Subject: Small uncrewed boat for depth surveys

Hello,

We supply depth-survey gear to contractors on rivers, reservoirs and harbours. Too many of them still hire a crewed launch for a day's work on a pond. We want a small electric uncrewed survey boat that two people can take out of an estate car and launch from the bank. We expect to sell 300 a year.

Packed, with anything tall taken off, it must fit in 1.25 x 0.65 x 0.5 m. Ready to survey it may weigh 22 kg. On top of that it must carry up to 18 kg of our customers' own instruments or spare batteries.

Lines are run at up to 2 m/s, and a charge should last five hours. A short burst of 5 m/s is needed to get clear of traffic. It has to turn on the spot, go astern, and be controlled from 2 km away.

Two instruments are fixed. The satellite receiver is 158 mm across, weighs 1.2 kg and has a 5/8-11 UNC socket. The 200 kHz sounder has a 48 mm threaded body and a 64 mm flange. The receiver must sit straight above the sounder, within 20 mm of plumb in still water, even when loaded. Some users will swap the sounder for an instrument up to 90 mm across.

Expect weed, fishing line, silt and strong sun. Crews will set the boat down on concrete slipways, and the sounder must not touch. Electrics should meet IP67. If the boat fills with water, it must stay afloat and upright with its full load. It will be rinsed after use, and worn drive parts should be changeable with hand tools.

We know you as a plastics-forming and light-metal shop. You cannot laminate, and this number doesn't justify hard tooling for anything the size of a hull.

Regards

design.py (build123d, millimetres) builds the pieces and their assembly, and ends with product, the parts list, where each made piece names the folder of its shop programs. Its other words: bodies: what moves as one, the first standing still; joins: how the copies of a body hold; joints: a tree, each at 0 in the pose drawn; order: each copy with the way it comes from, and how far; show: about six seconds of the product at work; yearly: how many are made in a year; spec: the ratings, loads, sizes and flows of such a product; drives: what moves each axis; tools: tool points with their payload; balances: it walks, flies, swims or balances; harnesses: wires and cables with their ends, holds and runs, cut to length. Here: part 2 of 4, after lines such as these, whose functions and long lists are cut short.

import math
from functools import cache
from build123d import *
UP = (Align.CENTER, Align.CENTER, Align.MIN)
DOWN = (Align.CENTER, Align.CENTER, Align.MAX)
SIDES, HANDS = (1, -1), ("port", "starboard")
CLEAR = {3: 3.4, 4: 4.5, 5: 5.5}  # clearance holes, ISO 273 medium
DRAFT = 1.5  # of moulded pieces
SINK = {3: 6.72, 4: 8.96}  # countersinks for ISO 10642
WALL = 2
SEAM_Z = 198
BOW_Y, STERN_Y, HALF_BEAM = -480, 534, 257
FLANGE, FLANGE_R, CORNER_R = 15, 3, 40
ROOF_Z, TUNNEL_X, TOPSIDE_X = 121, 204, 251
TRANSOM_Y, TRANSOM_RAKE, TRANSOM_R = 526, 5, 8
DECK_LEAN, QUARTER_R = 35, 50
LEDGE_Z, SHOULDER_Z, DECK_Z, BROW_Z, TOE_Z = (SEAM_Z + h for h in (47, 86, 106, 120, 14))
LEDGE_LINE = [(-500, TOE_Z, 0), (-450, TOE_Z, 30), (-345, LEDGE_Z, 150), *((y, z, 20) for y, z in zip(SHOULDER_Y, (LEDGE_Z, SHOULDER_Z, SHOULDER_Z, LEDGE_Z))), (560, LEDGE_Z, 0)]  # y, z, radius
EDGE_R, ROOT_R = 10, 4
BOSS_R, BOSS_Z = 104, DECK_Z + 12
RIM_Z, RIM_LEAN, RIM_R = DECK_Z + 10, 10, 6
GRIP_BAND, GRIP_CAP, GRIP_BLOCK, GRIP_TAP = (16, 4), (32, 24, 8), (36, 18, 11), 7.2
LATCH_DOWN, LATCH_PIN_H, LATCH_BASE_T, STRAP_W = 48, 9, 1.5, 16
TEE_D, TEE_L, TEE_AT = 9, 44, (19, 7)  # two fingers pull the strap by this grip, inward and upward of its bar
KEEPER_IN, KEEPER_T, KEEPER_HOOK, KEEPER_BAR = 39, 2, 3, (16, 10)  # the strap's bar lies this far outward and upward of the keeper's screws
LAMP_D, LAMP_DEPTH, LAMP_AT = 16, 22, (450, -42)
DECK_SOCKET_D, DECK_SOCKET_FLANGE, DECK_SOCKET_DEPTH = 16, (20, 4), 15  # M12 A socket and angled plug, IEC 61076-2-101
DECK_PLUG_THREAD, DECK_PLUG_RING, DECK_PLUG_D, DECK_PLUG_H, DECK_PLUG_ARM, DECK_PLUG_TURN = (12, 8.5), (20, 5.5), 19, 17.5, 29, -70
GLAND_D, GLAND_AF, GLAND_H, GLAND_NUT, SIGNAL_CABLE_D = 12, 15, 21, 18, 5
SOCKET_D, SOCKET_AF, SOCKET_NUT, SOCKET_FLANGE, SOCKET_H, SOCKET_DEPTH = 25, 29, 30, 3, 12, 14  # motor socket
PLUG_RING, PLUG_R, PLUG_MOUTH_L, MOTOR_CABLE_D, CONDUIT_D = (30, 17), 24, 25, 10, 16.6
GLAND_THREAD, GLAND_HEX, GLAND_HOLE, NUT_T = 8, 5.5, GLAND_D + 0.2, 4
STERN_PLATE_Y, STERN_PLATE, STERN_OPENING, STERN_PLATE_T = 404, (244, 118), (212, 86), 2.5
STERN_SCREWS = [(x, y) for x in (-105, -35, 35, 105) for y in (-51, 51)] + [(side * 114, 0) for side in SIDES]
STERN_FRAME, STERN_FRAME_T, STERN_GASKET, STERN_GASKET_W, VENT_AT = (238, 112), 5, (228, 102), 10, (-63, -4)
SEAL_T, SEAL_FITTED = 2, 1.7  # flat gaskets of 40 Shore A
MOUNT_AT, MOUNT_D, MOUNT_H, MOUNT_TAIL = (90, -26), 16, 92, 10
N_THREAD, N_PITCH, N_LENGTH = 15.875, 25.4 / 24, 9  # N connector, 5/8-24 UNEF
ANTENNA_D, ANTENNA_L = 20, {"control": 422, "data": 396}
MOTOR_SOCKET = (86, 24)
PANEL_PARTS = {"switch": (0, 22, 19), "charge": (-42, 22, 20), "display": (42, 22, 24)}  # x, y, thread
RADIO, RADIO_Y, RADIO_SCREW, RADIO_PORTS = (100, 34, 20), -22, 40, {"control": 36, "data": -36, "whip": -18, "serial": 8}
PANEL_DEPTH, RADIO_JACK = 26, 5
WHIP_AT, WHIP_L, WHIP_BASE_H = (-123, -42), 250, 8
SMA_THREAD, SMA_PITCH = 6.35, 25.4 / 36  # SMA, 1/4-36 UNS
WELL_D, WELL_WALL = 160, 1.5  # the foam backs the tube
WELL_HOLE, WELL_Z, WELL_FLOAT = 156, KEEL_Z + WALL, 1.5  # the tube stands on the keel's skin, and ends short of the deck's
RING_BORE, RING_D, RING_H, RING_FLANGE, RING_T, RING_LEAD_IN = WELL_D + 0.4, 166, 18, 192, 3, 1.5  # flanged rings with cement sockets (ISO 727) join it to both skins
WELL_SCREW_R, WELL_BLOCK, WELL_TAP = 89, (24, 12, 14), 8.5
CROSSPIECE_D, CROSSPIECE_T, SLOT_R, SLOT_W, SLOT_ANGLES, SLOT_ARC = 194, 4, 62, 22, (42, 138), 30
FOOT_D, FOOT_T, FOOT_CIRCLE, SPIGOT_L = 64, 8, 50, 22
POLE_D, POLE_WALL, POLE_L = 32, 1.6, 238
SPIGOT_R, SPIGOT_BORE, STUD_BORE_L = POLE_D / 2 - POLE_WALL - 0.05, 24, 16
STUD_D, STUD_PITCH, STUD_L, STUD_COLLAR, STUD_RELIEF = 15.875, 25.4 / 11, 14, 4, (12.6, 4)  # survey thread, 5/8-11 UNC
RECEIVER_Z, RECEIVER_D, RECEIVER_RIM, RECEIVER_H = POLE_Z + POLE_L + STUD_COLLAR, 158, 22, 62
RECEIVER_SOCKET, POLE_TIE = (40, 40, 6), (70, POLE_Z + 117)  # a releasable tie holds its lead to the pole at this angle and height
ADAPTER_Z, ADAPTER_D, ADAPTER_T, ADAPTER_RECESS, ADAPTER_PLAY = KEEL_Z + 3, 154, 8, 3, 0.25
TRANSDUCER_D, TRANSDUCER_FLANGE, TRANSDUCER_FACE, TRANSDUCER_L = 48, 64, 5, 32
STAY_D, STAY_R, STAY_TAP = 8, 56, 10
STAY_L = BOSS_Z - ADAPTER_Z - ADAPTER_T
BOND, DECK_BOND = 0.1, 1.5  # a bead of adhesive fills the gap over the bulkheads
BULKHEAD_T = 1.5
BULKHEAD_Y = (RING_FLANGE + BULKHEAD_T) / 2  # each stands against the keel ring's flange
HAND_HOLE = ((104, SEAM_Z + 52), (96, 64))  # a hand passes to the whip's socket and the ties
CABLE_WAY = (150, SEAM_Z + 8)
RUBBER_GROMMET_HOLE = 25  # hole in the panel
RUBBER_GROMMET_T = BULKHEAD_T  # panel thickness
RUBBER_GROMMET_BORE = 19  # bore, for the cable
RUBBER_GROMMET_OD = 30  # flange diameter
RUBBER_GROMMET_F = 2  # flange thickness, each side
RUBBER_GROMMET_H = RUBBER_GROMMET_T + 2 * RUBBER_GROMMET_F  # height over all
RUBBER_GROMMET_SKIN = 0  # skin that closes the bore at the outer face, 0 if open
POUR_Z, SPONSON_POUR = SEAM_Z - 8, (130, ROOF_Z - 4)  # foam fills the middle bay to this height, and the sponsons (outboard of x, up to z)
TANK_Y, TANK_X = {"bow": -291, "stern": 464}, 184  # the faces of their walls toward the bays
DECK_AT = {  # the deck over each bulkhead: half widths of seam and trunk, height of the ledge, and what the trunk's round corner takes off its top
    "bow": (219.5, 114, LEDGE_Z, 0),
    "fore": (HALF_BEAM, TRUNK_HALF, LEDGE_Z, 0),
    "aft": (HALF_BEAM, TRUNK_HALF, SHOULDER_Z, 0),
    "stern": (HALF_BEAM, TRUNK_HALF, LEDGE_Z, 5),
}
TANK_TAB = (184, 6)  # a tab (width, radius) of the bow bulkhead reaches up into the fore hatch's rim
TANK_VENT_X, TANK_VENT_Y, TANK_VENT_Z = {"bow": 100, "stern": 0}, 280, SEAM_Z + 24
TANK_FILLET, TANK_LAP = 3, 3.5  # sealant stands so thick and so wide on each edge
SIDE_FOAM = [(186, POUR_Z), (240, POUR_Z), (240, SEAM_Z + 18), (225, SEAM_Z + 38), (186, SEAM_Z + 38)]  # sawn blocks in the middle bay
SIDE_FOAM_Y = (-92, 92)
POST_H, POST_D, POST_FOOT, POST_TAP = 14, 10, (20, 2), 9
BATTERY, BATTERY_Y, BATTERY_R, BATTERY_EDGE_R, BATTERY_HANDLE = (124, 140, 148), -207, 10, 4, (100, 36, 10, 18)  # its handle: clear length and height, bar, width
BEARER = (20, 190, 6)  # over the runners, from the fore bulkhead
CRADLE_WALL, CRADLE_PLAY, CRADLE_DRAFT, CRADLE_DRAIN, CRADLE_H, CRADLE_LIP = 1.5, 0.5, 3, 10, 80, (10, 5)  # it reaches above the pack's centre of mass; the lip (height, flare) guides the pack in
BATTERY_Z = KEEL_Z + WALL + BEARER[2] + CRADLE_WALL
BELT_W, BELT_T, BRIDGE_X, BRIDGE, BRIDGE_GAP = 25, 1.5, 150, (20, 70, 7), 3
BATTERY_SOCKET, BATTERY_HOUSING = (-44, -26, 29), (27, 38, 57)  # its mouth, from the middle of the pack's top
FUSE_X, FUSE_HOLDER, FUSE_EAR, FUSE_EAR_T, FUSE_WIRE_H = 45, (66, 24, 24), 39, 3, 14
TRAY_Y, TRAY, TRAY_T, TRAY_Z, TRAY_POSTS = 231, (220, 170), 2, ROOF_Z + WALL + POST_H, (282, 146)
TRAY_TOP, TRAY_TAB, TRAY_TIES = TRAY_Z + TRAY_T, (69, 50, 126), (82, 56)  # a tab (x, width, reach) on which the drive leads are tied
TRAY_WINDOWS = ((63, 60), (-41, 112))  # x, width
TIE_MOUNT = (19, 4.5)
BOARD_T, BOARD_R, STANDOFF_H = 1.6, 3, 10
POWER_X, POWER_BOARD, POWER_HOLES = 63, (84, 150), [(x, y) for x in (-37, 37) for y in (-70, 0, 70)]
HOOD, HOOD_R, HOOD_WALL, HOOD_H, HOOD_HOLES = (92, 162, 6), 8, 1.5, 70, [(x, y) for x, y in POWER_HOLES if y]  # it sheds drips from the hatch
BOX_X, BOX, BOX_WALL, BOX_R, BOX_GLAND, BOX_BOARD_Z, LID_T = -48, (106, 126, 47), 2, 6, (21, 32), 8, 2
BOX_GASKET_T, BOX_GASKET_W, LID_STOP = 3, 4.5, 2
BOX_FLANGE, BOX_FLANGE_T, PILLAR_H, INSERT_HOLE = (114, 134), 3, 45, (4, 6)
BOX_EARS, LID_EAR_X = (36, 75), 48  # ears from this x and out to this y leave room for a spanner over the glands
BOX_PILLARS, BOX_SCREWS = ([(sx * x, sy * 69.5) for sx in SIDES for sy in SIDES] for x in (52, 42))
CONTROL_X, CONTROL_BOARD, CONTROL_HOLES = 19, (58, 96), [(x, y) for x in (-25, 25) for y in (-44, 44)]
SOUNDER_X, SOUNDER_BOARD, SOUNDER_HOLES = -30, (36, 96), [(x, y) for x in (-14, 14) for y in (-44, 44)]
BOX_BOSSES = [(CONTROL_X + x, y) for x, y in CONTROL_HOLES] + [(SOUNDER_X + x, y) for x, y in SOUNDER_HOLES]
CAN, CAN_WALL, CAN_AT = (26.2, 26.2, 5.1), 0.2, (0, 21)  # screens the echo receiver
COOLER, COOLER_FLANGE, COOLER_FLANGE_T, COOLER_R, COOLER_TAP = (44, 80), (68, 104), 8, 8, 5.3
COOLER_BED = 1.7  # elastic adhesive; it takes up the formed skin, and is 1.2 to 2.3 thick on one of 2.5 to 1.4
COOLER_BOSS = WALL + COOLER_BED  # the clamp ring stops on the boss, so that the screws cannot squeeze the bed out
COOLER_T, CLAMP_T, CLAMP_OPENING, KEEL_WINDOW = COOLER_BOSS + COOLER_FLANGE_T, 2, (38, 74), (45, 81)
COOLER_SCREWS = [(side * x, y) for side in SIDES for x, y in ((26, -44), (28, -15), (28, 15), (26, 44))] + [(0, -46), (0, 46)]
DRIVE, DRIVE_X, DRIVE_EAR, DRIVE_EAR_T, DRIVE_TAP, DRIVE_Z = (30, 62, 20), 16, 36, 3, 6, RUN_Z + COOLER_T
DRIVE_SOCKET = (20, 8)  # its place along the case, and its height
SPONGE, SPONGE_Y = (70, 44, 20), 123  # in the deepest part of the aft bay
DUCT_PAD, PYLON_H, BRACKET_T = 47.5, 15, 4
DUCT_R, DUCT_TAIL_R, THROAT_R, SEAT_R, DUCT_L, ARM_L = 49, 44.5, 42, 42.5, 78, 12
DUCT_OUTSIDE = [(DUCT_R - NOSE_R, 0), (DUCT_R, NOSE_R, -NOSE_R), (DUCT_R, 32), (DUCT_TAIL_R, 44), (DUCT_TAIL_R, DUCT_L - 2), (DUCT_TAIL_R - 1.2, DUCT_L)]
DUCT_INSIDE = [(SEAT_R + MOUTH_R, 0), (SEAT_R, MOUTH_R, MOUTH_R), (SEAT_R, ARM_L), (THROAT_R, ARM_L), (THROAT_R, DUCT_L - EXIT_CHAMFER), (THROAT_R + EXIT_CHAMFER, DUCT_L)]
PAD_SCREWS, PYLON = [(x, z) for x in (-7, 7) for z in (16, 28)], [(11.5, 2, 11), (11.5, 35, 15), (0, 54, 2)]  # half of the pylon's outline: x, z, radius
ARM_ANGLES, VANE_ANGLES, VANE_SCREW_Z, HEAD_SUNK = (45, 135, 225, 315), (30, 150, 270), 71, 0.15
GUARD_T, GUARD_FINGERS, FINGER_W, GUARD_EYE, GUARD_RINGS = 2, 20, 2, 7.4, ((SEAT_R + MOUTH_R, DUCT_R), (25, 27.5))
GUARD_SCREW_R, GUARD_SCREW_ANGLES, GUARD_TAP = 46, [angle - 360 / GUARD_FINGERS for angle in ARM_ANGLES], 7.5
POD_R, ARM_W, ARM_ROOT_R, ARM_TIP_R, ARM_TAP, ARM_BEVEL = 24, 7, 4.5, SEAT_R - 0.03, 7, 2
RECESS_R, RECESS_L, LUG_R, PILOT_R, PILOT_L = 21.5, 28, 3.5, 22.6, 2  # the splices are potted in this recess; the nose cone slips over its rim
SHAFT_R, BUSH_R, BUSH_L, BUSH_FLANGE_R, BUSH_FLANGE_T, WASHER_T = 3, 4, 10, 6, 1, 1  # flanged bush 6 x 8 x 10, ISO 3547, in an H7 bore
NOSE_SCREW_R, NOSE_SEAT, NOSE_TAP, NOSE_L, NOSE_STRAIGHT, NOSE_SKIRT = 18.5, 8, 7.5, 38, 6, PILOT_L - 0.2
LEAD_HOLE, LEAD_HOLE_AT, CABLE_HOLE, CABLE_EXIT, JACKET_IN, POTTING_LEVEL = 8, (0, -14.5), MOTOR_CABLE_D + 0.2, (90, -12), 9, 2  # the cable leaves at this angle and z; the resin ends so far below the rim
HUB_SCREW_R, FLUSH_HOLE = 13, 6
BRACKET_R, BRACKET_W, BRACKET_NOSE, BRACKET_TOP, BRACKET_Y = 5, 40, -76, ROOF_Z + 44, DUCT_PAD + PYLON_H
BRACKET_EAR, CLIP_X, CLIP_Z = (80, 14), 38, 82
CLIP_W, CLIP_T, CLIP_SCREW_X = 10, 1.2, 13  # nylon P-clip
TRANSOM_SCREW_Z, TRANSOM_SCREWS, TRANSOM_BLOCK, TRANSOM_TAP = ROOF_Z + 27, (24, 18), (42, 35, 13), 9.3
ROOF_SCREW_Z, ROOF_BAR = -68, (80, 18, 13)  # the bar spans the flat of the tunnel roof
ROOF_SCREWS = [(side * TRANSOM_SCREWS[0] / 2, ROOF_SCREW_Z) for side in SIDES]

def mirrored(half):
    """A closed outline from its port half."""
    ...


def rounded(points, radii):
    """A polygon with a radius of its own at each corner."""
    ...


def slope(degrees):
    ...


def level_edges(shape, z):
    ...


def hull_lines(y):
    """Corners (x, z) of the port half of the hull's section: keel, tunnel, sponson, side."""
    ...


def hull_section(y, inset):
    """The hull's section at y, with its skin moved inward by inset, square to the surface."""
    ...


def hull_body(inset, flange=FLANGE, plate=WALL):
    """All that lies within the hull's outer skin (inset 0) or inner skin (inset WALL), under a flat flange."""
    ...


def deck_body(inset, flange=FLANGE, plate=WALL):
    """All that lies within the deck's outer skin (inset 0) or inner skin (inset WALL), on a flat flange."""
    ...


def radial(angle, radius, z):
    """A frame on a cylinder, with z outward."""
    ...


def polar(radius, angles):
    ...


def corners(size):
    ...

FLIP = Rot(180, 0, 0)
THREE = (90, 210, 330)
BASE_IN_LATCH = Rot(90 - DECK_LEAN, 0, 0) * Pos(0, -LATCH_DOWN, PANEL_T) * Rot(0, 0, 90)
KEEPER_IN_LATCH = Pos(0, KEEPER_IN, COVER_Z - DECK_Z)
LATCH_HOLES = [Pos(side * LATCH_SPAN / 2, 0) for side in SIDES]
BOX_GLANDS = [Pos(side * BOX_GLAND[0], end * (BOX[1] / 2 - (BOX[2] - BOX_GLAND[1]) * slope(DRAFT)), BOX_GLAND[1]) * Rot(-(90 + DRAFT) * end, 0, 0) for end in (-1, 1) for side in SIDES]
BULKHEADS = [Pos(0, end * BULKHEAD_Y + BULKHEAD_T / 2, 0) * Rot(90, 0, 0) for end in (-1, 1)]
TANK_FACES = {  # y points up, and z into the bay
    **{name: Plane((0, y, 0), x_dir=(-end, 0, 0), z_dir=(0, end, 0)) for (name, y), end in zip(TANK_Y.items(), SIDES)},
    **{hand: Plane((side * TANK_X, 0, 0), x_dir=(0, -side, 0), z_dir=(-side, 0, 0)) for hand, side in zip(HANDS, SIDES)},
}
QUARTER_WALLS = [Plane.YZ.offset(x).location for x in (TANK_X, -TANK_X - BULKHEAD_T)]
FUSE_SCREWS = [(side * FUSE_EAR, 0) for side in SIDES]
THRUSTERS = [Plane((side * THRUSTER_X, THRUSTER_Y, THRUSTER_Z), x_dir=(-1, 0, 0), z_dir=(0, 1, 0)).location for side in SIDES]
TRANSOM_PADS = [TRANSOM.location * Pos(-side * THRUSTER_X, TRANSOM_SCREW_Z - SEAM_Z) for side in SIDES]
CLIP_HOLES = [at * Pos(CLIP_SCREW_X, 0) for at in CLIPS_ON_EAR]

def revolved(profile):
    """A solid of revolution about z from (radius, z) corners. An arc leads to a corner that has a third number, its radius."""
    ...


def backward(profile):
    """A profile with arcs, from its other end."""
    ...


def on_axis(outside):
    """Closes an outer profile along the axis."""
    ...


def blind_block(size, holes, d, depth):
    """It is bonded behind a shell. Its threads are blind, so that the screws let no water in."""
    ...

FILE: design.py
def make_handle_cap():
    length, width, height = GRIP_CAP
    with BuildPart() as cap:
        with BuildSketch():
            RectangleRounded(length, width, 8)
        extrude(amount=height)
        fillet(level_edges(cap.part, height), 2.5)
        with Locations((-4, 0)):
            Box(length, *GRIP_BAND, align=UP, mode=Mode.SUBTRACT)
        with Locations(LATCH_HOLES):
            Hole(CLEAR[4] / 2)
    return cap.part


def make_handle_block():
    return blind_block(GRIP_BLOCK, LATCH_HOLES, 4, GRIP_TAP)


def make_latch_base():
    width = STRAP_W + 0.4 + 2 * LATCH_BASE_T
    with BuildPart() as base:
        with BuildSketch(Plane.XZ):
            add(rounded([(-12, 0), (12, 0), (12, 3), (0, LATCH_PIN_H + 7), (-12, 3)], [0, 0, 0, 4.5, 0]))
        extrude(amount=width / 2, both=True)
        with Locations((0, 0, LATCH_BASE_T)):
            Box(30, STRAP_W + 0.4, 20, align=UP, mode=Mode.SUBTRACT)
        with Locations((0, 0, LATCH_PIN_H)):
            Cylinder(2, width, rotation=(90, 0, 0))
        with Locations(LATCH_HOLES):
            Hole(CLEAR[3] / 2)
    return base.part


def make_latch_strap():
    """Drawn stretched from the base's pin into the keeper's hooks."""
    pin = (BASE_IN_LATCH * Pos(0, 0, LATCH_PIN_H)).position
    bar = (KEEPER_IN_LATCH * Pos(0, -KEEPER_BAR[0], KEEPER_BAR[1])).position
    tee = bar + Vector(0, *TEE_AT)
    with BuildPart() as strap:
        with BuildSketch(Plane.YZ):
            SlotCenterPoint(((pin.Y + bar.Y) / 2, (pin.Z + bar.Z) / 2), (bar.Y, bar.Z), 4.5)
            SlotCenterPoint(((tee.Y + bar.Y) / 2, (tee.Z + bar.Z) / 2), (tee.Y, tee.Z), 5)
            with Locations((pin.Y, pin.Z)):
                Circle(5)
                Circle(2, mode=Mode.SUBTRACT)
        extrude(amount=STRAP_W / 2, both=True)
        with Locations(bar):
            Cylinder(3.5, STRAP_W + 12, rotation=(0, 90, 0))
        with BuildPart() as grip:
            with Locations(tee):
                Cylinder(TEE_D / 2, TEE_L, rotation=(0, 90, 0))
            fillet(grip.edges().filter_by(GeomType.CIRCLE), 3)
    return strap.part


def make_latch_keeper():
    out, up = KEEPER_BAR
    with BuildPart() as keeper:
        with BuildSketch(Plane.YZ):
            add(rounded([(-out - 7, 0), (5, 0), (5, KEEPER_T), (1 - out, KEEPER_T), (1 - out, up + KEEPER_HOOK), (-out - 7, up + KEEPER_HOOK)], [0, 0, 1, 1, 0, 3]))
            with Locations((-out, up)):
                Circle(3.5, mode=Mode.SUBTRACT)
        extrude(amount=STRAP_W / 2 + 4.5, both=True)
        with Locations((0, 0, KEEPER_T)):
            Box(STRAP_W + 1, 60, 20, align=UP, mode=Mode.SUBTRACT)
        with Locations((0, -out - 7)):
            Box(STRAP_W + 1, 8, 20, mode=Mode.SUBTRACT)
        with Locations(LATCH_HOLES):
            Hole(CLEAR[3] / 2)
    return keeper.part


def make_gland():
    """A cable gland with its seal closed on the cable. The panel's outer face is z = 0."""
    with BuildPart() as gland:
        Cylinder(GLAND_AF / 2 - 0.3, GLAND_H, align=UP)
        fillet(gland.edges().sort_by(Axis.Z)[-1], 3)
        with BuildSketch(Plane.XY, Plane.XY.offset(7)):
            RegularPolygon(GLAND_AF / 2, 6, major_radius=False)
        extrude(amount=GLAND_HEX)
        Cylinder(GLAND_D / 2, GLAND_THREAD, align=DOWN)
        Hole(SIGNAL_CABLE_D / 2)
    return gland.part


PLUG_MOUTH = Pos(0, PLUG_R, PLUG_RING[1] + PLUG_R) * Rot(-90, 0, 0)


def make_motor_socket():
    with BuildPart() as receptacle:
        with BuildSketch():
            RegularPolygon(SOCKET_AF / 2, 6, major_radius=False)
        extrude(amount=SOCKET_FLANGE)
        with Locations((0, 0, SOCKET_H)):
            Cylinder(SOCKET_D / 2, SOCKET_H + SOCKET_DEPTH, align=DOWN)
    return receptacle.part


def make_motor_plug():
    """A fluted coupling ring under a swept shell, which seals on the motor cable and takes the conduit."""
    d, top = PLUG_RING
    with BuildPart() as elbow:
        with BuildSketch(Plane.XY.offset(SOCKET_FLANGE + 1)):
            Circle(d / 2)
            with PolarLocations(d / 2 + 0.8, 12):
                Circle(1.5, mode=Mode.SUBTRACT)
        extrude(amount=top - SOCKET_FLANGE - 1)
        Cylinder(SOCKET_D / 2, SOCKET_H, align=UP, mode=Mode.SUBTRACT)
        with BuildSketch(Plane.XY.offset(top)):
            Circle(CONDUIT_D / 2 + 1.5)
        revolve(axis=Axis((0, PLUG_R, top), (-1, 0, 0)), revolution_arc=90)
        with Locations(PLUG_MOUTH):
            Cylinder(CONDUIT_D / 2 + 2.5, PLUG_MOUTH_L, align=UP)
    return elbow.part


DECK_PLUG_ELBOW = Pos(0, 0, DECK_PLUG_H) * Rot(0, 90, 0)


def make_transducer_socket():
    (d, height), (mate, reach) = DECK_SOCKET_FLANGE, DECK_PLUG_THREAD
    with BuildPart() as receptacle:
        Cylinder(d / 2, height, align=UP)
        chamfer(receptacle.edges().sort_by(Axis.Z)[-1], 0.4)
        Cylinder(DECK_SOCKET_D / 2, DECK_SOCKET_DEPTH, align=DOWN)
        with Locations((0, 0, height)):
            Hole(mate / 2, reach + 0.5)
    return receptacle.part


def make_transducer_plug():
    """Unscrewed, it lets pole and sounder lift out of the well with their lead. It passes the crosspiece's slot."""
    (d, height), (mate, reach), r = DECK_PLUG_RING, DECK_PLUG_THREAD, DECK_PLUG_D / 2
    with BuildPart() as elbow:
        with BuildSketch():
            Circle(d / 2)
            with PolarLocations(d / 2 + 0.4, 24):
                Circle(0.7, mode=Mode.SUBTRACT)
        extrude(amount=height)
        Cylinder(mate / 2, reach, align=DOWN)
        Cylinder(r, DECK_PLUG_H + r, align=UP, rotation=(0, 0, 180))
        fillet(elbow.edges().sort_by(Axis.Z)[-1], 1)
        with Locations(DECK_PLUG_ELBOW):
            Cylinder(r - 1.5, DECK_PLUG_ARM, align=UP)
    return elbow.part


def locknut(d, spanner, thickness=NUT_T):
    """It bears on z = 0 from below."""
    with BuildPart() as nut:
        with BuildSketch():
            RegularPolygon(spanner / 2, 6, major_radius=False)
            Circle(d / 2, mode=Mode.SUBTRACT)
        extrude(amount=-thickness)
    return nut.part


def panel_part(d, depth, face_h):
    """A threaded barrel under a bezel, with a lens, button or cap that stands face_h high."""
    with BuildPart() as unit:
        Cylinder(d / 2 - 1.5, face_h, align=UP)
        fillet(unit.edges().sort_by(Axis.Z)[-1], 0.6 * (face_h - 2))
        add(revolved(on_axis([(d / 2, -depth), (d / 2, 0), (d / 2 + 2, 0), (d / 2 + 2, 1.2), (d / 2 + 1.2, 2)])))
    return unit.part


def make_navigation_light():
    return panel_part(LAMP_D, LAMP_DEPTH, 8)


def make_main_switch():
    return panel_part(PANEL_PARTS["switch"][2], PANEL_DEPTH, 3)


def make_charge_socket():
    return panel_part(PANEL_PARTS["charge"][2], PANEL_DEPTH, 10)


def make_voltage_display():
    return panel_part(PANEL_PARTS["display"][2], PANEL_DEPTH, 4)


# Stern plate and antennas


def stern_ring(outer, inner, radius, thickness, hole):
    with BuildPart() as ring:
        with BuildSketch():
            RectangleRounded(*outer, 12)
            RectangleRounded(*inner, radius, mode=Mode.SUBTRACT)
            with Locations(STERN_SCREWS):
                Circle(hole / 2, mode=Mode.SUBTRACT)
        extrude(amount=thickness)
    return ring.part


def make_stern_frame():
    return stern_ring(STERN_FRAME, STERN_OPENING, 8, STERN_FRAME_T, 4)


def make_stern_gasket():
    outer, inner = ([size + side * STERN_GASKET_W for size in STERN_GASKET] for side in SIDES)
    return stern_ring(outer, inner, 4, SEAL_T, CLEAR[4])


def make_vent():
    """Its membrane lets the closed hull breathe as sun and water warm and cool it."""
    with BuildPart() as vent:
        with BuildSketch():
            RegularPolygon(8, 6, major_radius=False)
        extrude(amount=3)
        add(revolved(on_axis([(GLAND_D / 2, -10), (GLAND_D / 2, 3), (7.5, 3), (7.5, 5), (6.5, 6)])))
    return vent.part


def make_stern_plate():
    with BuildPart() as plate:
        with BuildSketch():
            RectangleRounded(*STERN_PLATE, 12)
            with Locations(STERN_SCREWS):
                Circle(CLEAR[4] / 2, mode=Mode.SUBTRACT)
            for (x, y), d in ((MOUNT_AT, MOUNT_D + 0.3), (MOTOR_SOCKET, SOCKET_D + 0.3), ((RADIO_SCREW, RADIO_Y), CLEAR[3])):
                with Locations((x, y), (-x, y)):
                    Circle(d / 2, mode=Mode.SUBTRACT)
            for x, y, d in (*PANEL_PARTS.values(), (*VENT_AT, GLAND_D)):
                with Locations((x, y)):
                    Circle(d / 2 + 0.15, mode=Mode.SUBTRACT)
        extrude(amount=STERN_PLATE_T)
    return plate.part


def make_antenna_mount():
    """A close-wound spring between a threaded foot with an SMA jack and a head with an N socket."""
    wire, coils, foot = 3, 15, 14
    head = foot + wire * coils
    with BuildPart() as mount:
        add(revolved(on_axis([(MOUNT_D / 2, -MOUNT_TAIL), (MOUNT_D / 2, 0), (13, 0), (13, 4), (10, 7), (10, foot), (8.8, foot), (8.8, head), (10, head), (10, MOUNT_H), (N_THREAD / 2, MOUNT_H), (N_THREAD / 2, MOUNT_H + N_LENGTH)])))
        with Locations([(0, 0, foot + wire * (k + 0.5)) for k in range(coils)]):
            Torus(8.6, wire / 2 - 0.1)
    return mount.part


def antenna(length):
    with BuildPart() as radome:
        Cylinder(ANTENNA_D / 2, length - 14, align=UP)
        with Locations((0, 0, length)):
            Cylinder(ANTENNA_D / 2 + 0.6, 14, align=DOWN)  # end cap
        fillet(radome.edges().sort_by(Axis.Z)[-1], 3)
        Cylinder(N_THREAD / 2, N_LENGTH + 1, align=UP, mode=Mode.SUBTRACT)
    return radome.part


def make_control_antenna():
    return antenna(ANTENNA_L["control"])


def make_data_antenna():
    return antenna(ANTENNA_L["data"])


def make_whip_socket():
    r = SMA_THREAD / 2
    return revolved(on_axis([(r, -MOUNT_TAIL), (r, 0), (8, 0), (8, 3), (6, WHIP_BASE_H), (r, WHIP_BASE_H), (r, WHIP_BASE_H + 6)]))


def make_whip_antenna():
    with BuildPart() as whip:
        add(revolved(on_axis([(6, 0), (6, 40), (5, 50), (4, WHIP_L)])))
        fillet(whip.edges().sort_by(Axis.Z)[-1], 3)
        Cylinder(SMA_THREAD / 2, 7, align=UP, mode=Mode.SUBTRACT)
    return whip.part


def make_radio():
    """It hangs under the stern plate, which cools it. Its sockets point down."""
    with BuildPart() as radio:
        with BuildSketch():
            RectangleRounded(*RADIO[:2], 4)
        extrude(amount=-RADIO[2])
        with Locations([(0, side * RADIO[1] / 2, z) for side in SIDES for z in (-5, -10, -15)]):
            Box(RADIO[0] - 14, 3, 2, mode=Mode.SUBTRACT)  # cooling grooves
        with Locations([(x, 0, -RADIO[2]) for name, x in RADIO_PORTS.items() if name != "serial"]):
            Cylinder(SMA_THREAD / 2, RADIO_JACK, align=DOWN)
        with Locations((RADIO_PORTS["serial"], 0, -RADIO[2])):
            Box(11, 6, RADIO_JACK, align=DOWN)
        with GridLocations(2 * RADIO_SCREW, 0, 2, 1):
            Hole(1.5, 7)
    return radio.part


# Well, sounder and pole


def tube(d, wall, length):
    with BuildPart() as body:
        with BuildSketch():
            Circle(d / 2)
            Circle(d / 2 - wall, mode=Mode.SUBTRACT)
        extrude(amount=length)
    return body.part


def make_well_tube():
    return tube(WELL_D, WELL_WALL, BOSS_Z - WALL - WELL_FLOAT - WELL_Z)


RING_OUTSIDE = [(RING_FLANGE / 2, 0), (RING_FLANGE / 2, RING_T), (RING_D / 2, RING_T), (RING_D / 2, RING_H)]
RING_INSIDE = [(RING_BORE / 2 + RING_LEAD_IN, RING_H), (RING_BORE / 2, RING_H - 2 * RING_LEAD_IN), (RING_BORE / 2, 0)]


def make_keel_ring():
    """Its flange laps the skin, and its socket the well tube."""
    return revolved(RING_OUTSIDE + RING_INSIDE)


def make_deck_ring():
    with BuildPart() as ring:
        add(make_keel_ring())
        with Locations(polar(WELL_SCREW_R, THREE)):
            Hole(CLEAR[5] / 2)
    return ring.part


def make_well_block():
    return blind_block(WELL_BLOCK, [(0, 0)], 5, WELL_TAP)


FOOT_SCREWS = polar(FOOT_CIRCLE / 2, ARM_ANGLES)


def make_crosspiece():
    with BuildPart() as plate:
        with BuildSketch():
            Circle(CROSSPIECE_D / 2)
            for angle in SLOT_ANGLES:  # finger holds, and the way out for the transducer's cable
                SlotArc(Edge.make_circle(SLOT_R, start_angle=angle - SLOT_ARC / 2, end_angle=angle + SLOT_ARC / 2), SLOT_W, mode=Mode.SUBTRACT)
            for places, d in ((polar(WELL_SCREW_R, THREE) + FOOT_SCREWS, 5), (polar(STAY_R, THREE), 4)):
                with Locations(places):
                    Circle(CLEAR[d] / 2, mode=Mode.SUBTRACT)
            Circle(4, mode=Mode.SUBTRACT)  # drains the pole
        extrude(amount=CROSSPIECE_T)
    return plate.part


FOOT_OUTSIDE = [(FOOT_D / 2, 0), (FOOT_D / 2, FOOT_T - 1), (FOOT_D / 2 - 1, FOOT_T), (SPIGOT_R, FOOT_T), (SPIGOT_R, FOOT_T + SPIGOT_L - 1), (SPIGOT_R - 1, FOOT_T + SPIGOT_L)]
STUD_SPIGOT = [(SPIGOT_R - 1, -SPIGOT_L), (SPIGOT_R, 1 - SPIGOT_L), (SPIGOT_R, 0), (POLE_D / 2, 0), (POLE_D / 2, STUD_COLLAR)]
STUD_END = [(POLE_D / 2, STUD_COLLAR), (STUD_D / 2, STUD_COLLAR), (STUD_D / 2, STUD_COLLAR + STUD_L - 1.5), (STUD_D / 2 - 1.5, STUD_COLLAR + STUD_L)]


def make_pole_foot():
    with BuildPart() as foot:
        add(revolved(on_axis(FOOT_OUTSIDE)))
        Hole(SPIGOT_BORE / 2)
        with Locations(FOOT_SCREWS):
            Hole(2.5)
    return foot.part


def make_pole():
    return tube(POLE_D, POLE_WALL, POLE_L)


def make_pole_stud():
    with BuildPart() as stud:
        add(revolved(on_axis(STUD_SPIGOT + STUD_END[1:])))
        with Locations((0, 0, STUD_COLLAR)):
            add(tube(POLE_D, (POLE_D - STUD_RELIEF[0]) / 2, STUD_RELIEF[1]), mode=Mode.SUBTRACT)  # thread relief
        with Locations(up(-SPIGOT_L) * FLIP):
            Hole(SPIGOT_BORE / 2, STUD_BORE_L)
    return stud.part


def make_receiver_body():
    r = RECEIVER_D / 2
    with BuildPart() as body:
        add(revolved(on_axis([(20, 0), (24, 6), (r - 20, 10), (r - 3, RECEIVER_RIM - 4), (r - 1, RECEIVER_RIM)])))
        with Locations(RECEIVER_SOCKET):
            Cylinder(7, 8, align=UP)
        Cylinder(STUD_D / 2, STUD_L + 2, align=UP, mode=Mode.SUBTRACT)
    return body.part


def make_receiver_dome():
    r = RECEIVER_D / 2
    with BuildPart() as dome:
        with BuildSketch(Plane.XZ):
            add(rounded([(0, RECEIVER_RIM), (r, RECEIVER_RIM), (r, RECEIVER_RIM + 13), (r - 27, RECEIVER_H - 2), (0, RECEIVER_H)], [0, 2, 12, 30, 0]))
        revolve(axis=Axis.Z)
    return dome.part


def make_stay():
    with BuildPart() as stay:
        Cylinder(STAY_D / 2, STAY_L, align=UP)
        with Locations((0, 0, 0), (0, 0, STAY_L)):
            Cylinder(2, 2 * STAY_TAP, mode=Mode.SUBTRACT)
    return stay.part


def make_well_adapter():
    with BuildPart() as adapter:
        Cylinder(ADAPTER_D / 2, ADAPTER_T, align=UP)
        Hole(TRANSDUCER_D / 2 + ADAPTER_PLAY)
        Cylinder(TRANSDUCER_FLANGE / 2 + ADAPTER_PLAY, ADAPTER_RECESS, align=UP, mode=Mode.SUBTRACT)
        with Locations(polar(STAY_R, THREE)):
            Hole(CLEAR[4] / 2)
    return adapter.part


def make_transducer():
    r, flange = TRANSDUCER_D / 2, TRANSDUCER_FLANGE / 2
    return revolved(on_axis([(flange - 2, -TRANSDUCER_FACE), (flange, 2 - TRANSDUCER_FACE), (flange, 0), (r, 0), (r, TRANSDUCER_L - 12), (7, TRANSDUCER_L - 10), (4.5, TRANSDUCER_L)]))


# Inside the hull


def sponson_pour():
    """The part of the hull's section that holds the sponsons."""
    x, z = SPONSON_POUR
    with BuildSketch() as section:
        Rectangle(2 * HALF_BEAM, 2 * z)
        Rectangle(2 * x, 2 * z, mode=Mode.SUBTRACT)
    return section.sketch


def make_poured_foam():
    """It backs the keel round the well and the skegs, and closes the bays from each other up to the seam."""
    with BuildPart() as foam:
        Box(2 * HALF_BEAM, RING_FLANGE, POUR_Z, align=UP)
        extrude(Plane.XZ * sponson_pour(), STERN_Y, both=True)
        add(hull_body(WALL, 2 * FLANGE, 10), mode=Mode.INTERSECT)
        with Locations((0, 0, WELL_Z)):
            add(revolved(on_axis([(RING_FLANGE / 2 + BOND, 0), (RING_FLANGE / 2 + BOND, RING_T), *RING_OUTSIDE[2:], (WELL_D / 2, RING_H), (WELL_D / 2, POUR_Z)])), mode=Mode.SUBTRACT)
    return foam.part


def deck_section(inset, which="fore", y=0):
    """The deck's section over a bulkhead, carried down into the hull's at y and moved inward by inset."""
    lean, (seam, top, ledge_z, corner) = slope(DECK_LEAN), DECK_AT[which]
    chine, sheer = hull_lines(y)[-2:]
    side_x = chine.X + (sheer.X - chine.X) * (POUR_Z - chine.Y) / (sheer.Y - chine.Y)
    deck = [(side_x, POUR_Z - 5), (side_x, SEAM_Z + WALL + (seam - side_x) / lean), (seam - (ledge_z - SEAM_Z - WALL) * lean, ledge_z), (top + (DECK_Z - ledge_z) * lean, ledge_z), (top - corner, DECK_Z)]
    radii = [0, EDGE_R, EDGE_R + 2, ROOT_R, EDGE_R + 2]
    with BuildSketch() as section:
        add(rounded(mirrored(deck), radii + radii[::-1]))
        offset(amount=-inset)
    return section.sketch


def make_adhesive_bead():
    """Laid along a bulkhead's top edge, and squeezed as the deck comes down."""
    with BuildPart() as bead:
        with BuildSketch():
            add(deck_section(WALL))
            add(deck_section(WALL + DECK_BOND), mode=Mode.SUBTRACT)
            Rectangle(2 * HALF_BEAM, 2 * SHOULDER_Z, mode=Mode.SUBTRACT)
        extrude(amount=BULKHEAD_T, both=True)
    return bead.part


def bulkhead_outline(which, y=0):
    """It fits the hull at y, stands on the foam in the sponsons, and leaves a gap for adhesive under the deck."""
    with BuildSketch() as outline:
        add(hull_section(y - BULKHEAD_T, WALL + BOND))
        add(hull_section(y + BULKHEAD_T, WALL + BOND), mode=Mode.INTERSECT)
        Rectangle(2 * HALF_BEAM, 2 * (SEAM_Z - 6), mode=Mode.INTERSECT)
        add(sponson_pour(), mode=Mode.SUBTRACT)
        add(deck_section(WALL + DECK_BOND, which, y))
    return outline.face()


def middle_bulkhead(which):
    with BuildPart() as bulkhead:
        with BuildSketch():
            add(bulkhead_outline(which))
            (x, z), size = HAND_HOLE
            with Locations((x, z), (-x, z)):
                RectangleRounded(*size, 0.4 * size[1], mode=Mode.SUBTRACT)
            with Locations((0, z)):
                Circle(size[1] / 2, mode=Mode.SUBTRACT)  # lightens it
            with Locations([(side * CABLE_WAY[0], CABLE_WAY[1]) for side in SIDES]):
                Circle(RUBBER_GROMMET_HOLE / 2, mode=Mode.SUBTRACT)
        extrude(amount=BULKHEAD_T)
    return bulkhead.part


def make_bulkhead():
    with BuildPart() as bulkhead:
        add(middle_bulkhead("fore"))
        with Locations((FUSE_X, CABLE_WAY[1])), Locations(FUSE_SCREWS):
            Hole(CLEAR[3] / 2)
    return bulkhead.part


def make_aft_bulkhead():
    """It reaches up into the shoulders, and closes the fore ends of the quarter tanks."""
    return middle_bulkhead("aft")


def bow_outline():
    width, radius = TANK_TAB
    with BuildSketch() as outline:
        add(bulkhead_outline("bow", TANK_Y["bow"] - BULKHEAD_T / 2))
        with Locations((0, RIM_Z - WALL - DECK_BOND)):
            RectangleRounded(width, 4 * radius, radius, align=(Align.CENTER, Align.MAX))
    return outline.face()


def stern_outline():
    return bulkhead_outline("stern", TANK_Y["stern"])


def quarter_outline():
    """From the aft bulkhead to the stern one, and from the tunnel roof to the ledge and its shoulder: x runs aft, and y up."""
    fore, aft, foot = BULKHEAD_Y + BULKHEAD_T / 2, TANK_Y["stern"], ROOF_Z + WALL + BOND
    with BuildSketch() as outline:
        add(rounded([(0, 0), (STERN_Y, 0), *(p[:2] for p in LEDGE_LINE[:-4:-1]), (0, SHOULDER_Z)], [0, 0, *(p[2] for p in LEDGE_LINE[:-4:-1]), 0]))
        offset(amount=-WALL - DECK_BOND)
        with Locations((fore, foot)):
            Rectangle(aft - fore, DECK_Z, align=Align.MIN, mode=Mode.INTERSECT)
    return outline.face()


def tank_wall(outline, vent):
    """The tank is tested for leaks through the vent's hole."""
    with BuildPart() as wall:
        with BuildSketch():
            add(outline)
            with Locations((vent, TANK_VENT_Z)):
                Circle(GLAND_HOLE / 2, mode=Mode.SUBTRACT)
        extrude(amount=BULKHEAD_T)
    return wall.part


def make_bow_bulkhead():
    return tank_wall(bow_outline(), TANK_VENT_X["bow"])


def make_stern_bulkhead():
    return tank_wall(stern_outline(), TANK_VENT_X["stern"])


def make_quarter_wall():
    return tank_wall(quarter_outline(), TANK_VENT_Y)


@cache
def boat_room():
    """All that hull and deck enclose above the foam in the sponsons."""
    with BuildPart() as room:
        for shell, keep in ((hull_body, Keep.BOTTOM), (deck_body, Keep.TOP)):
            add(shell(WALL, 2 * FLANGE, 10).split(Plane.XY.offset(SEAM_Z), keep))
        extrude(Plane.XZ * sponson_pour(), STERN_Y, both=True, mode=Mode.SUBTRACT)
    return room.part


def tank_seam(outline, face):
    """Sealant from a wall's edges out to the shells. face is the plane of the wall's side toward the bay, with z into the bay."""
    with BuildPart() as seam:
        with BuildSketch(face.offset(-BULKHEAD_T)):
            Rectangle(4 * STERN_Y, 4 * BROW_Z)
            add(offset(outline, -TANK_LAP, kind=Kind.INTERSECTION, mode=Mode.PRIVATE), mode=Mode.SUBTRACT)
        extrude(amount=BULKHEAD_T + TANK_FILLET)
        extrude(face * outline, BULKHEAD_T, dir=-face.z_dir, mode=Mode.SUBTRACT)
        add(boat_room(), mode=Mode.INTERSECT)
    return seam.part


def make_bow_tank_sealant():
    """Laid round the bow bulkhead, squeezed as the deck comes down, and drawn to a fillet through the fore hatch."""
    return tank_seam(bow_outline(), TANK_FACES["bow"])

def make_aft_tank_sealant():
    """Likewise round the stern bulkhead and both quarter walls, and on the aft bulkhead's ends."""
    fore = BULKHEAD_Y + BULKHEAD_T / 2
    with BuildPart() as sealant:
        add(tank_seam(quarter_outline().mirror(Plane.YZ), TANK_FACES["port"]))
        split(bisect_by=Plane.XZ.offset(-fore), keep=Keep.BOTTOM)
        split(bisect_by=TANK_FACES["stern"])
        add(tank_seam(bulkhead_outline("aft"), Plane(BULKHEADS[1]).offset(BULKHEAD_T)).split(Plane.YZ.offset(TANK_X - TANK_FILLET)).split(Plane.XY.offset(POUR_Z)))
        mirror(about=Plane.YZ)
        add(tank_seam(stern_outline(), TANK_FACES["stern"]))
        add([at * make_quarter_wall() for at in QUARTER_WALLS], mode=Mode.SUBTRACT)
    return sealant.part


def make_rubber_grommet_grommet():
    with BuildPart() as grommet:
        with Locations((0, 0, RUBBER_GROMMET_F / 2), (0, 0, -RUBBER_GROMMET_T - RUBBER_GROMMET_F / 2)):
            Cylinder(RUBBER_GROMMET_OD / 2, RUBBER_GROMMET_F)
        fillet(grommet.edges(), 0.4 * RUBBER_GROMMET_F)
        with Locations((0, 0, -RUBBER_GROMMET_T / 2)):
            Cylinder(RUBBER_GROMMET_HOLE / 2, RUBBER_GROMMET_T)  # the groove that the panel sits in
        with Locations((0, 0, RUBBER_GROMMET_F - RUBBER_GROMMET_SKIN)):
            Cylinder(RUBBER_GROMMET_BORE / 2, RUBBER_GROMMET_H - RUBBER_GROMMET_SKIN, align=(Align.CENTER, Align.CENTER, Align.MAX), mode=Mode.SUBTRACT)
        rims = grommet.edges().filter_by(GeomType.CIRCLE).filter_by(lambda e: abs(e.radius - RUBBER_GROMMET_BORE / 2) < 0.01).sort_by(Axis.Z)
        fillet(rims[:1] if RUBBER_GROMMET_SKIN else rims, 0.2 * RUBBER_GROMMET_F)
    return grommet.part


def make_tie_mount():
    size, height = TIE_MOUNT
    with BuildPart() as mount:
        with BuildSketch():
            RectangleRounded(size, size, 2)
        extrude(amount=1.5)
        Box(7, 9, height, align=UP)
        with Locations((0, 0, 1.5)):
            Box(size, 5, 1.8, align=UP, mode=Mode.SUBTRACT)
    return mount.part


def make_side_foam():
    with BuildPart() as block:
        with BuildSketch():
            Polygon(*SIDE_FOAM, align=None)
        extrude(amount=(SIDE_FOAM_Y[1] - SIDE_FOAM_Y[0]) / 2, both=True)
    return block.part


POST_OUTSIDE = [(POST_FOOT[0] / 2, 0), (POST_FOOT[0] / 2, POST_FOOT[1]), (POST_D / 2, POST_FOOT[1] + 2), (POST_D / 2, POST_H - 0.4), (POST_D / 2 - 0.4, POST_H)]


def make_tray_post():
    with BuildPart() as post:
        add(revolved(on_axis(POST_OUTSIDE)))
        with Locations((0, 0, POST_H)):
            Hole(2, POST_TAP)
    return post.part


def make_battery_bearer():
    with BuildPart() as bearer:
        Box(*BEARER, align=UP)
    return bearer.part


def tub_body(size, radius, rows, floor_r):
    """A block with round corners from rows of (z, growth all round), rounded at its floor."""
    with BuildPart() as body:
        for z, grow in rows:
            with BuildSketch(Plane.XY.offset(z)):
                RectangleRounded(size[0] + 2 * grow, size[1] + 2 * grow, radius + grow)
        loft(ruled=True)
        fillet(level_edges(body.part, rows[0][0]), floor_r)
    return body.part


def cradle_body(skin, over=0):
    """All that lies within the cradle's inner skin (0) or outer skin (CRADLE_WALL), carried on by over beyond its lip."""
    lip, flare = CRADLE_LIP
    floor, neck = CRADLE_PLAY + skin, CRADLE_PLAY + skin + CRADLE_H * slope(CRADLE_DRAFT)
    return tub_body(BATTERY, BATTERY_R, [(-skin, floor), (CRADLE_H, neck), (CRADLE_H + lip + over, neck + flare * (1 + over / lip))], BATTERY_EDGE_R + skin)


def make_battery_cradle():
    with BuildPart() as cradle:
        add(cradle_body(CRADLE_WALL))
        add(cradle_body(0, 1), mode=Mode.SUBTRACT)
        Hole(CRADLE_DRAIN / 2)
    return cradle.part


def make_strap_bridge():
    with BuildPart() as bridge:
        with BuildSketch():
            RectangleRounded(*BRIDGE[:2], 5)
        extrude(amount=BRIDGE[2])
        Box(BRIDGE[0], BELT_W + 2, BRIDGE_GAP, align=UP, mode=Mode.SUBTRACT)
    return bridge.part


def make_battery():
    x, y, _ = BATTERY_SOCKET
    length, height, bar, width = BATTERY_HANDLE
    with BuildPart() as pack:
        Box(*BATTERY, align=UP)
        fillet(pack.edges().filter_by(Axis.Z), BATTERY_R)
        fillet(level_edges(pack.part, 0) + level_edges(pack.part, BATTERY[2]), BATTERY_EDGE_R)
        with BuildSketch(Plane.YZ):
            with Locations((0, BATTERY[2])):
                RectangleRounded(length + 2 * bar, 2 * (height + bar), 2 * bar)
                RectangleRounded(length, 2 * height, bar, mode=Mode.SUBTRACT)
        extrude(amount=width / 2, both=True)
        with Locations((x, y - BATTERY_HOUSING[1] / 2, BATTERY[2])):
            Box(*BATTERY_HOUSING, align=UP)  # SB175 socket, on edge
    return pack.part


def make_battery_strap():
    """It runs double across the pack and under its handle, and turns round a bridge on each tunnel roof."""
    width, _, height = BRIDGE
    roof, top = ROOF_Z + WALL, BATTERY_Z + BATTERY[2]
    way_over = mirrored([(BRIDGE_X - width / 2 + BELT_T, roof + height), (BATTERY[0] / 2 - 0.5, top + BELT_T)])
    with BuildPart() as strap:
        with BuildSketch(Plane.XZ):
            with BuildLine():
                FilletPolyline(way_over, radius=BATTERY_EDGE_R + BELT_T)
                offset(amount=BELT_T)
            make_face()
            with Locations((35, top + 4)):
                Rectangle(30, 8)  # buckle
            with Locations([(side * BRIDGE_X, roof + (height + BRIDGE_GAP) / 2) for side in SIDES]):
                RectangleRounded(width + 2 * BELT_T, height - BRIDGE_GAP + 2 * BELT_T, 1)
                Rectangle(width, height - BRIDGE_GAP, mode=Mode.SUBTRACT)
        extrude(amount=BELT_W / 2, both=True)
    return strap.part


def make_fuse_holder():
    """The fuse is bolted between two clamp terminals under its cover."""
    with BuildPart() as holder:
        Box(*FUSE_HOLDER, align=UP)
        fillet(holder.edges().filter_by(Axis.X).group_by(Axis.Z)[-1], 6)
        with BuildSketch():
            RectangleRounded(2 * FUSE_EAR + 10, 14, 4)
        extrude(amount=FUSE_EAR_T)
        with Locations(FUSE_SCREWS):
            Hole(CLEAR[3] / 2)
    return holder.part


TRAY_HOLES = [(POWER_X + x, y) for x, y in POWER_HOLES] + [(BOX_X + x, y) for x, y in BOX_PILLARS]


def make_equipment_tray():
    with BuildPart() as tray:
        with BuildSketch() as plan:
            Rectangle(*TRAY)
            with GridLocations(0, TRAY_POSTS[1], 1, 2):
                Rectangle(TRAY_POSTS[0] + 16, TRAY[1] - TRAY_POSTS[1])
            with Locations((TRAY_TAB[0], TRAY_TAB[2] / 2)):
                Rectangle(*TRAY_TAB[1:])
            fillet(plan.vertices(), 6)
            for x, width in TRAY_WINDOWS:
                with Locations((x, 0)):
                    RectangleRounded(width, 112, 12, mode=Mode.SUBTRACT)
            with Locations(corners(TRAY_POSTS)):
                Circle(CLEAR[4] / 2, mode=Mode.SUBTRACT)
            with Locations(TRAY_HOLES):
                Circle(CLEAR[3] / 2, mode=Mode.SUBTRACT)
        extrude(amount=TRAY_T)
    return tray.part


def standoff(height):
    with BuildPart() as pillar:
        with BuildSketch():
            RegularPolygon(2.75, 6, major_radius=False)
        extrude(amount=height)
        Cylinder(1.5, 6, align=DOWN)
        with Locations((0, 0, height)):
            Hole(1.5, 6)
    return pillar.part


def board(size, holes):
    with BuildPart() as bare:
        with BuildSketch():
            RectangleRounded(*size, BOARD_R)
            with Locations(holes):
                Circle(1.6, mode=Mode.SUBTRACT)
        extrude(amount=BOARD_T)
    return bare.part


def make_power_board():
    return board(POWER_BOARD, POWER_HOLES)


def hood_body(skin, over=0):
    """Drawn open side up. All that lies within its inner skin (0) or outer skin (HOOD_WALL)."""
    return tub_body(HOOD, HOOD_R, [(z, skin + z * slope(RIM_LEAN)) for z in (-skin, HOOD[2] + over)], 2 + skin)


def make_drip_hood():
    with BuildPart() as hood:
        add(hood_body(HOOD_WALL))
        add(hood_body(0, 1), mode=Mode.SUBTRACT)
        with Locations(HOOD_HOLES):
            Hole(CLEAR[3] / 2)
    return hood.part


def make_control_board():
    return board(CONTROL_BOARD, CONTROL_HOLES)


def make_sounder_board():
    return board(SOUNDER_BOARD, SOUNDER_HOLES)


def make_screening_can():
    with BuildPart() as can:
        Box(*CAN, align=UP)
        offset(amount=-CAN_WALL, openings=can.faces().sort_by(Axis.Z)[0])
    return can.part


def box_flange(ear_x):
    """The outline of the box's flange or lid, with four ears that reach out to ear_x."""
    inner, reach = BOX_EARS
    with BuildSketch() as plan:
        Rectangle(*BOX_FLANGE)
        with GridLocations(inner + ear_x, 0, 2, 1):
            Rectangle(ear_x - inner, 2 * reach)
        fillet(plan.vertices(), 3.5)
    return plan.face()


def box_moulding():
    length, width, height = BOX
    with BuildPart() as box:
        for inset, mode in ((0, Mode.ADD), (BOX_WALL, Mode.SUBTRACT)):
            with BuildPart(mode=mode) as tub:
                for z in (inset, height):
                    less = inset + (height - z) * slope(DRAFT)
                    with BuildSketch(Plane.XY.offset(z)):
                        RectangleRounded(length - 2 * less, width - 2 * less, BOX_R - less)
                loft(ruled=True)
                fillet(level_edges(tub.part, inset), 1.5 * BOX_WALL - inset)
                if mode == Mode.ADD:
                    with BuildSketch(Plane.XY.offset(height)):
                        add(box_flange(BOX_FLANGE[0] / 2))
                    extrude(amount=-BOX_FLANGE_T)
        with Locations([(x, y, BOX_BOARD_Z) for x, y in BOX_BOSSES]):
            Cone(4, 3.8, BOX_BOARD_Z - 1, align=DOWN)
        with Locations([(x, y, height) for x, y in BOX_SCREWS]):
            Cone(3.85, 4, 5.5, align=DOWN)
            Cone(4, 3.9, LID_STOP, align=UP)  # the lid is screwed down on these, which sets the gasket's squeeze
        with Locations([(x, y, BOX_BOARD_Z) for x, y in BOX_BOSSES] + [(x, y, height + LID_STOP) for x, y in BOX_SCREWS]):
            Cone(INSERT_HOLE[0] / 2 - 0.06, INSERT_HOLE[0] / 2, INSERT_HOLE[1], align=DOWN, mode=Mode.SUBTRACT)  # for heat-set inserts
        with Locations([(x, y, height) for x, y in BOX_PILLARS]):
            Hole(CLEAR[3] / 2, BOX_FLANGE_T)
    return box.part


def make_control_box():
    with BuildPart() as box:
        add(box_moulding())
        with Locations(BOX_GLANDS):
            Hole(GLAND_HOLE / 2, BOX_WALL + 1)
    return box.part


def make_box_lid():
    """A key passes beside its ears to the screws that hold the box."""
    with BuildPart() as lid:
        with BuildSketch():
            add(box_flange(LID_EAR_X))
            with Locations(BOX_SCREWS):
                Circle(CLEAR[3] / 2, mode=Mode.SUBTRACT)
        extrude(amount=LID_T)
    return lid.part


def make_box_gasket():
    with BuildPart() as gasket:
        with BuildSketch():
            for grow, mode in ((BOX_GASKET_W - BOX_WALL, Mode.ADD), (-BOX_WALL, Mode.SUBTRACT)):
                RectangleRounded(BOX[0] + 2 * grow, BOX[1] + 2 * grow, BOX_R + grow, mode=mode)
        extrude(amount=BOX_GASKET_T)
    return gasket.part


def make_cooling_plate():
    """Its boss fills the window in the keel, so that the water cools both drives. All its threads are blind."""
    with BuildPart() as plate:
        with BuildSketch():
            RectangleRounded(*COOLER, COOLER_R)
        extrude(amount=COOLER_BOSS)
        with BuildSketch(Plane.XY.offset(COOLER_BOSS)):
            RectangleRounded(*COOLER_FLANGE, COOLER_R)
        extrude(amount=COOLER_FLANGE_T)
        with Locations([(x, y, COOLER_T) for x, y in corners((2 * DRIVE_X, 2 * DRIVE_EAR))]):
            Hole(1.5, DRIVE_TAP)
        with Locations([(x, y, COOLER_BOSS) for x, y in COOLER_SCREWS]):
            Cylinder(1.5, COOLER_TAP, align=UP, mode=Mode.SUBTRACT)
    return plate.part


def cooler_ring(opening, thickness):
    with BuildPart() as ring:
        with BuildSketch():
            RectangleRounded(*COOLER_FLANGE, COOLER_R)
            RectangleRounded(*opening, COOLER_R, mode=Mode.SUBTRACT)
            with Locations(COOLER_SCREWS):
                Circle(CLEAR[3] / 2, mode=Mode.SUBTRACT)
        extrude(amount=thickness)
    return ring.part


def make_cooler_bedding():
    """The primed flange is set in it wet. It bonds flange and skin, and closes round each screw."""
    return cooler_ring(KEEL_WINDOW, COOLER_BED)


def make_clamp_ring():
    return cooler_ring(CLAMP_OPENING, CLAMP_T)


def make_motor_drive():
    with BuildPart() as drive:
        Box(*DRIVE, align=UP)
        fillet(drive.edges().group_by(Axis.Z)[-1] + drive.edges().filter_by(Axis.Z), 2)
        with Locations([(side * DRIVE[0] / 2, 0, z) for side in SIDES for z in (6, 10, 14)]):
            Box(3, DRIVE[1] - 10, 2, mode=Mode.SUBTRACT)
        with BuildSketch():
            RectangleRounded(16, 2 * DRIVE_EAR + 10, 4)
        extrude(amount=DRIVE_EAR_T)
        with Locations((0, DRIVE_SOCKET[0], DRIVE[2])):
            Box(25, 10, DRIVE_SOCKET[1], align=UP)  # socket of three Powerpole 45 contacts
        with GridLocations(0, 2 * DRIVE_EAR, 1, 2):
            Hole(CLEAR[3] / 2)
    return drive.part


def make_bilge_sponge():
    with BuildPart() as sponge:
        with BuildSketch():
            RectangleRounded(*SPONGE[:2], 8)
        extrude(amount=SPONGE[2])
    return sponge.part


def make_transom_block():
    return blind_block(TRANSOM_BLOCK, corners(TRANSOM_SCREWS), 5, TRANSOM_TAP)


def make_roof_bar():
    return blind_block(ROOF_BAR, [(x, 0) for x, _ in ROOF_SCREWS], 5, TRANSOM_TAP)


# Thrusters


def make_pylon():
    """Its x and y are the thruster's x and z."""
    outline = [*PYLON, *((-x, z, r) for x, z, r in PYLON[-2::-1])]
    with BuildPart() as pylon:
        extrude(rounded([p[:2] for p in outline], [p[2] for p in outline]), PYLON_H)
        with Locations(PAD_SCREWS):
            Hole(CLEAR[4] / 2)
    return pylon.part


PAD_HOLES = [Pos(x, DUCT_PAD, z) * Rot(-90, 0, 0) for x, z in PAD_SCREWS]
PAD_HEADS = [at * Pos(0, 0, PYLON_H + BRACKET_T - HEAD_SUNK) for at in PAD_HOLES]


def make_bracket():
    """Its foot is screwed under the tunnel roof ahead of the duct and its leg to the transom, so that thrust loads the skin in its own plane."""
    transom = Plane(THRUSTERS[0].inverse() * TRANSOM_PADS[0])
    rake = slope(TRANSOM_RAKE)
    foot, top = BRACKET_Y + BRACKET_T, transom.origin + transom.y_dir * (BRACKET_TOP - TRANSOM_SCREW_Z)
    back = top + transom.z_dir * BRACKET_T
    side_view = [(BRACKET_Y, BRACKET_NOSE), (foot, BRACKET_NOSE), (foot, top.Z - (top.Y - foot) * rake), (top.Y, top.Z), (back.Y, back.Z), (BRACKET_Y, back.Z - (back.Y - BRACKET_Y) * rake)]
    with BuildPart() as bracket:
        with BuildSketch(Plane.YZ):
            add(rounded(side_view, [0, 0, BRACKET_R, 0, 0, BRACKET_R + BRACKET_T]))
        extrude(amount=BRACKET_W / 2, both=True)
        with BuildSketch(Plane.XZ.offset(-foot)):
            with Locations((0, CLIP_Z)):
                RectangleRounded(*BRACKET_EAR, 3)  # the motor cable is clipped under the inboard ear
        extrude(amount=BRACKET_T)
        with BuildSketch(Plane.XZ.offset(-foot)):
            with Locations(ROOF_SCREWS):
                Circle(CLEAR[5] / 2)
        extrude(amount=BRACKET_T, mode=Mode.SUBTRACT)
        with Locations(CLIP_HOLES):
            Hole(2, BRACKET_T)
        with Locations(PAD_HEADS):
            CounterSinkHole(CLEAR[4] / 2, SINK[4] / 2, BRACKET_T, counter_sink_angle=90)
        with Locations([transom.location * Pos(*p) for p in corners(TRANSOM_SCREWS)]):
            Hole(CLEAR[5] / 2, 2 * BRACKET_T)
    return bracket.part


def make_cable_clip():
    """Drawn shut on the motor cable, which runs along y."""
    r = MOTOR_CABLE_D / 2
    with BuildPart() as clip:
        with BuildSketch(Plane.XZ):
            Rectangle(CLIP_SCREW_X + CLIP_W / 2, 2 * CLIP_T, align=Align.MIN)
            with Locations((0, r + CLIP_T)):
                Circle(r + CLIP_T)
                Circle(r, mode=Mode.SUBTRACT)
        extrude(amount=CLIP_W / 2, both=True)
        fillet(clip.edges().filter_by(Axis.Z).group_by(Axis.X)[-1], 0.4 * CLIP_W)
        with Locations((CLIP_SCREW_X, 0)):
            Hole(CLEAR[4] / 2)
    return clip.part


ARM_SCREWS = [radial(angle, DUCT_R - HEAD_SUNK, ARM_L / 2) for angle in ARM_ANGLES]
VANE_SCREWS = [radial(angle, DUCT_TAIL_R - HEAD_SUNK, VANE_SCREW_Z) for angle in VANE_ANGLES]
GUARD_SCREWS = [Pos(x, y) * FLIP for x, y in polar(GUARD_SCREW_R, GUARD_SCREW_ANGLES)]


def make_duct():
    with BuildPart() as duct:
        add(revolved(DUCT_OUTSIDE + backward(DUCT_INSIDE)))
        with Locations(radial(90, DUCT_PAD, 0)):
            Box(2 * DUCT_L, 2 * DUCT_R, 5, align=UP, mode=Mode.SUBTRACT)  # mounting pad
        with Locations(PAD_HOLES):
            Hole(2, 9)
        with Locations(ARM_SCREWS + VANE_SCREWS):
            CounterSinkHole(CLEAR[3] / 2, SINK[3] / 2, 9, counter_sink_angle=90)
        with Locations(GUARD_SCREWS):
            Hole(1.5, GUARD_TAP)
    return duct.part


def make_weed_guard():
    """Bars between two rings, screwed to the duct's lip. The inner ring is open ahead of one arm, so that the guard tilts off past the cable."""
    step, gap = 360 / GUARD_FINGERS, CABLE_EXIT[0]
    outer, inner = (sum(ring) / 2 for ring in GUARD_RINGS)
    with BuildPart() as guard:
        with BuildSketch():
            for bore, outside in GUARD_RINGS:
                Circle(outside)
                Circle(bore, mode=Mode.SUBTRACT)
            Polygon((0, 0), *polar(SEAT_R, (gap - step, gap + step)), align=None, mode=Mode.SUBTRACT)
            with PolarLocations((outer + inner) / 2, GUARD_FINGERS - 1, gap + step, 360 - step):
                Rectangle(outer - inner, FINGER_W)
            with Locations(polar(inner, (gap - step, gap + step))):
                Circle(GUARD_RINGS[1][1] - inner)  # round ends beside the cable
            with Locations(polar(GUARD_SCREW_R, [angle - ARM_ANGLES[0] for angle in GUARD_SCREW_ANGLES])):
                Circle(GUARD_EYE / 2)
                Circle(CLEAR[3] / 2, mode=Mode.SUBTRACT)
        extrude(amount=GUARD_T)
    return guard.part


def arm_plan():
    """The motor base's hub and four arms, seen along the shaft, before the arms' ends are turned."""
    with BuildSketch() as plan:
        Circle(POD_R)
        for turn in (0, 90):
            Rectangle(2 * DUCT_R, ARM_W, rotation=turn)
        fillet([v for v in plan.vertices() if math.hypot(v.X, v.Y) < POD_R + 1], ARM_ROOT_R)
    return plan.face()


ARM_TIPS = [radial(angle - 45, ARM_TIP_R, ARM_L / 2) for angle in ARM_ANGLES]
NOSE_SCREWS = polar(NOSE_SCREW_R, (0, 180))
CABLE_OUTLET = radial(CABLE_EXIT[0], POD_R, CABLE_EXIT[1])
HUB_SCREWS, FLUSH_HOLES = polar(HUB_SCREW_R, (0, 180)), polar(HUB_SCREW_R, (90, 270))


def recess_plan():
    """The ring of room round the bearing tube, with a lug for each of the nose cone's screws."""
    with BuildSketch() as plan:
        Circle(RECESS_R)
        for x, y in NOSE_SCREWS:
            with Locations((x, y)):
                Circle(LUG_R, mode=Mode.SUBTRACT)
        fillet([v for v in plan.vertices() if abs(v.Y) > 0.1], ARM_ROOT_R)
        Circle(BUSH_FLANGE_R, mode=Mode.SUBTRACT)
    return plan.face()


BEVEL_START, BEVEL_OFFSET = POD_R + 4.5, 1  # the bevels of the arms run out ahead of the hub


def arm_bevel():
    """The groove of a 90 degree cutter along x, from its start outward."""
    depth = ARM_BEVEL + BEVEL_OFFSET
    with BuildPart() as groove:
        with BuildSketch(Plane.YZ):
            Polygon((-depth, 0), (depth, 0), (0, depth), align=None)
        extrude(amount=DUCT_R - BEVEL_START)
        with BuildSketch(Plane.YZ):
            Polygon((0, 0), (depth, 0), (0, depth), align=None)
        revolve(axis=Axis.Z, revolution_arc=180)
    return groove.part
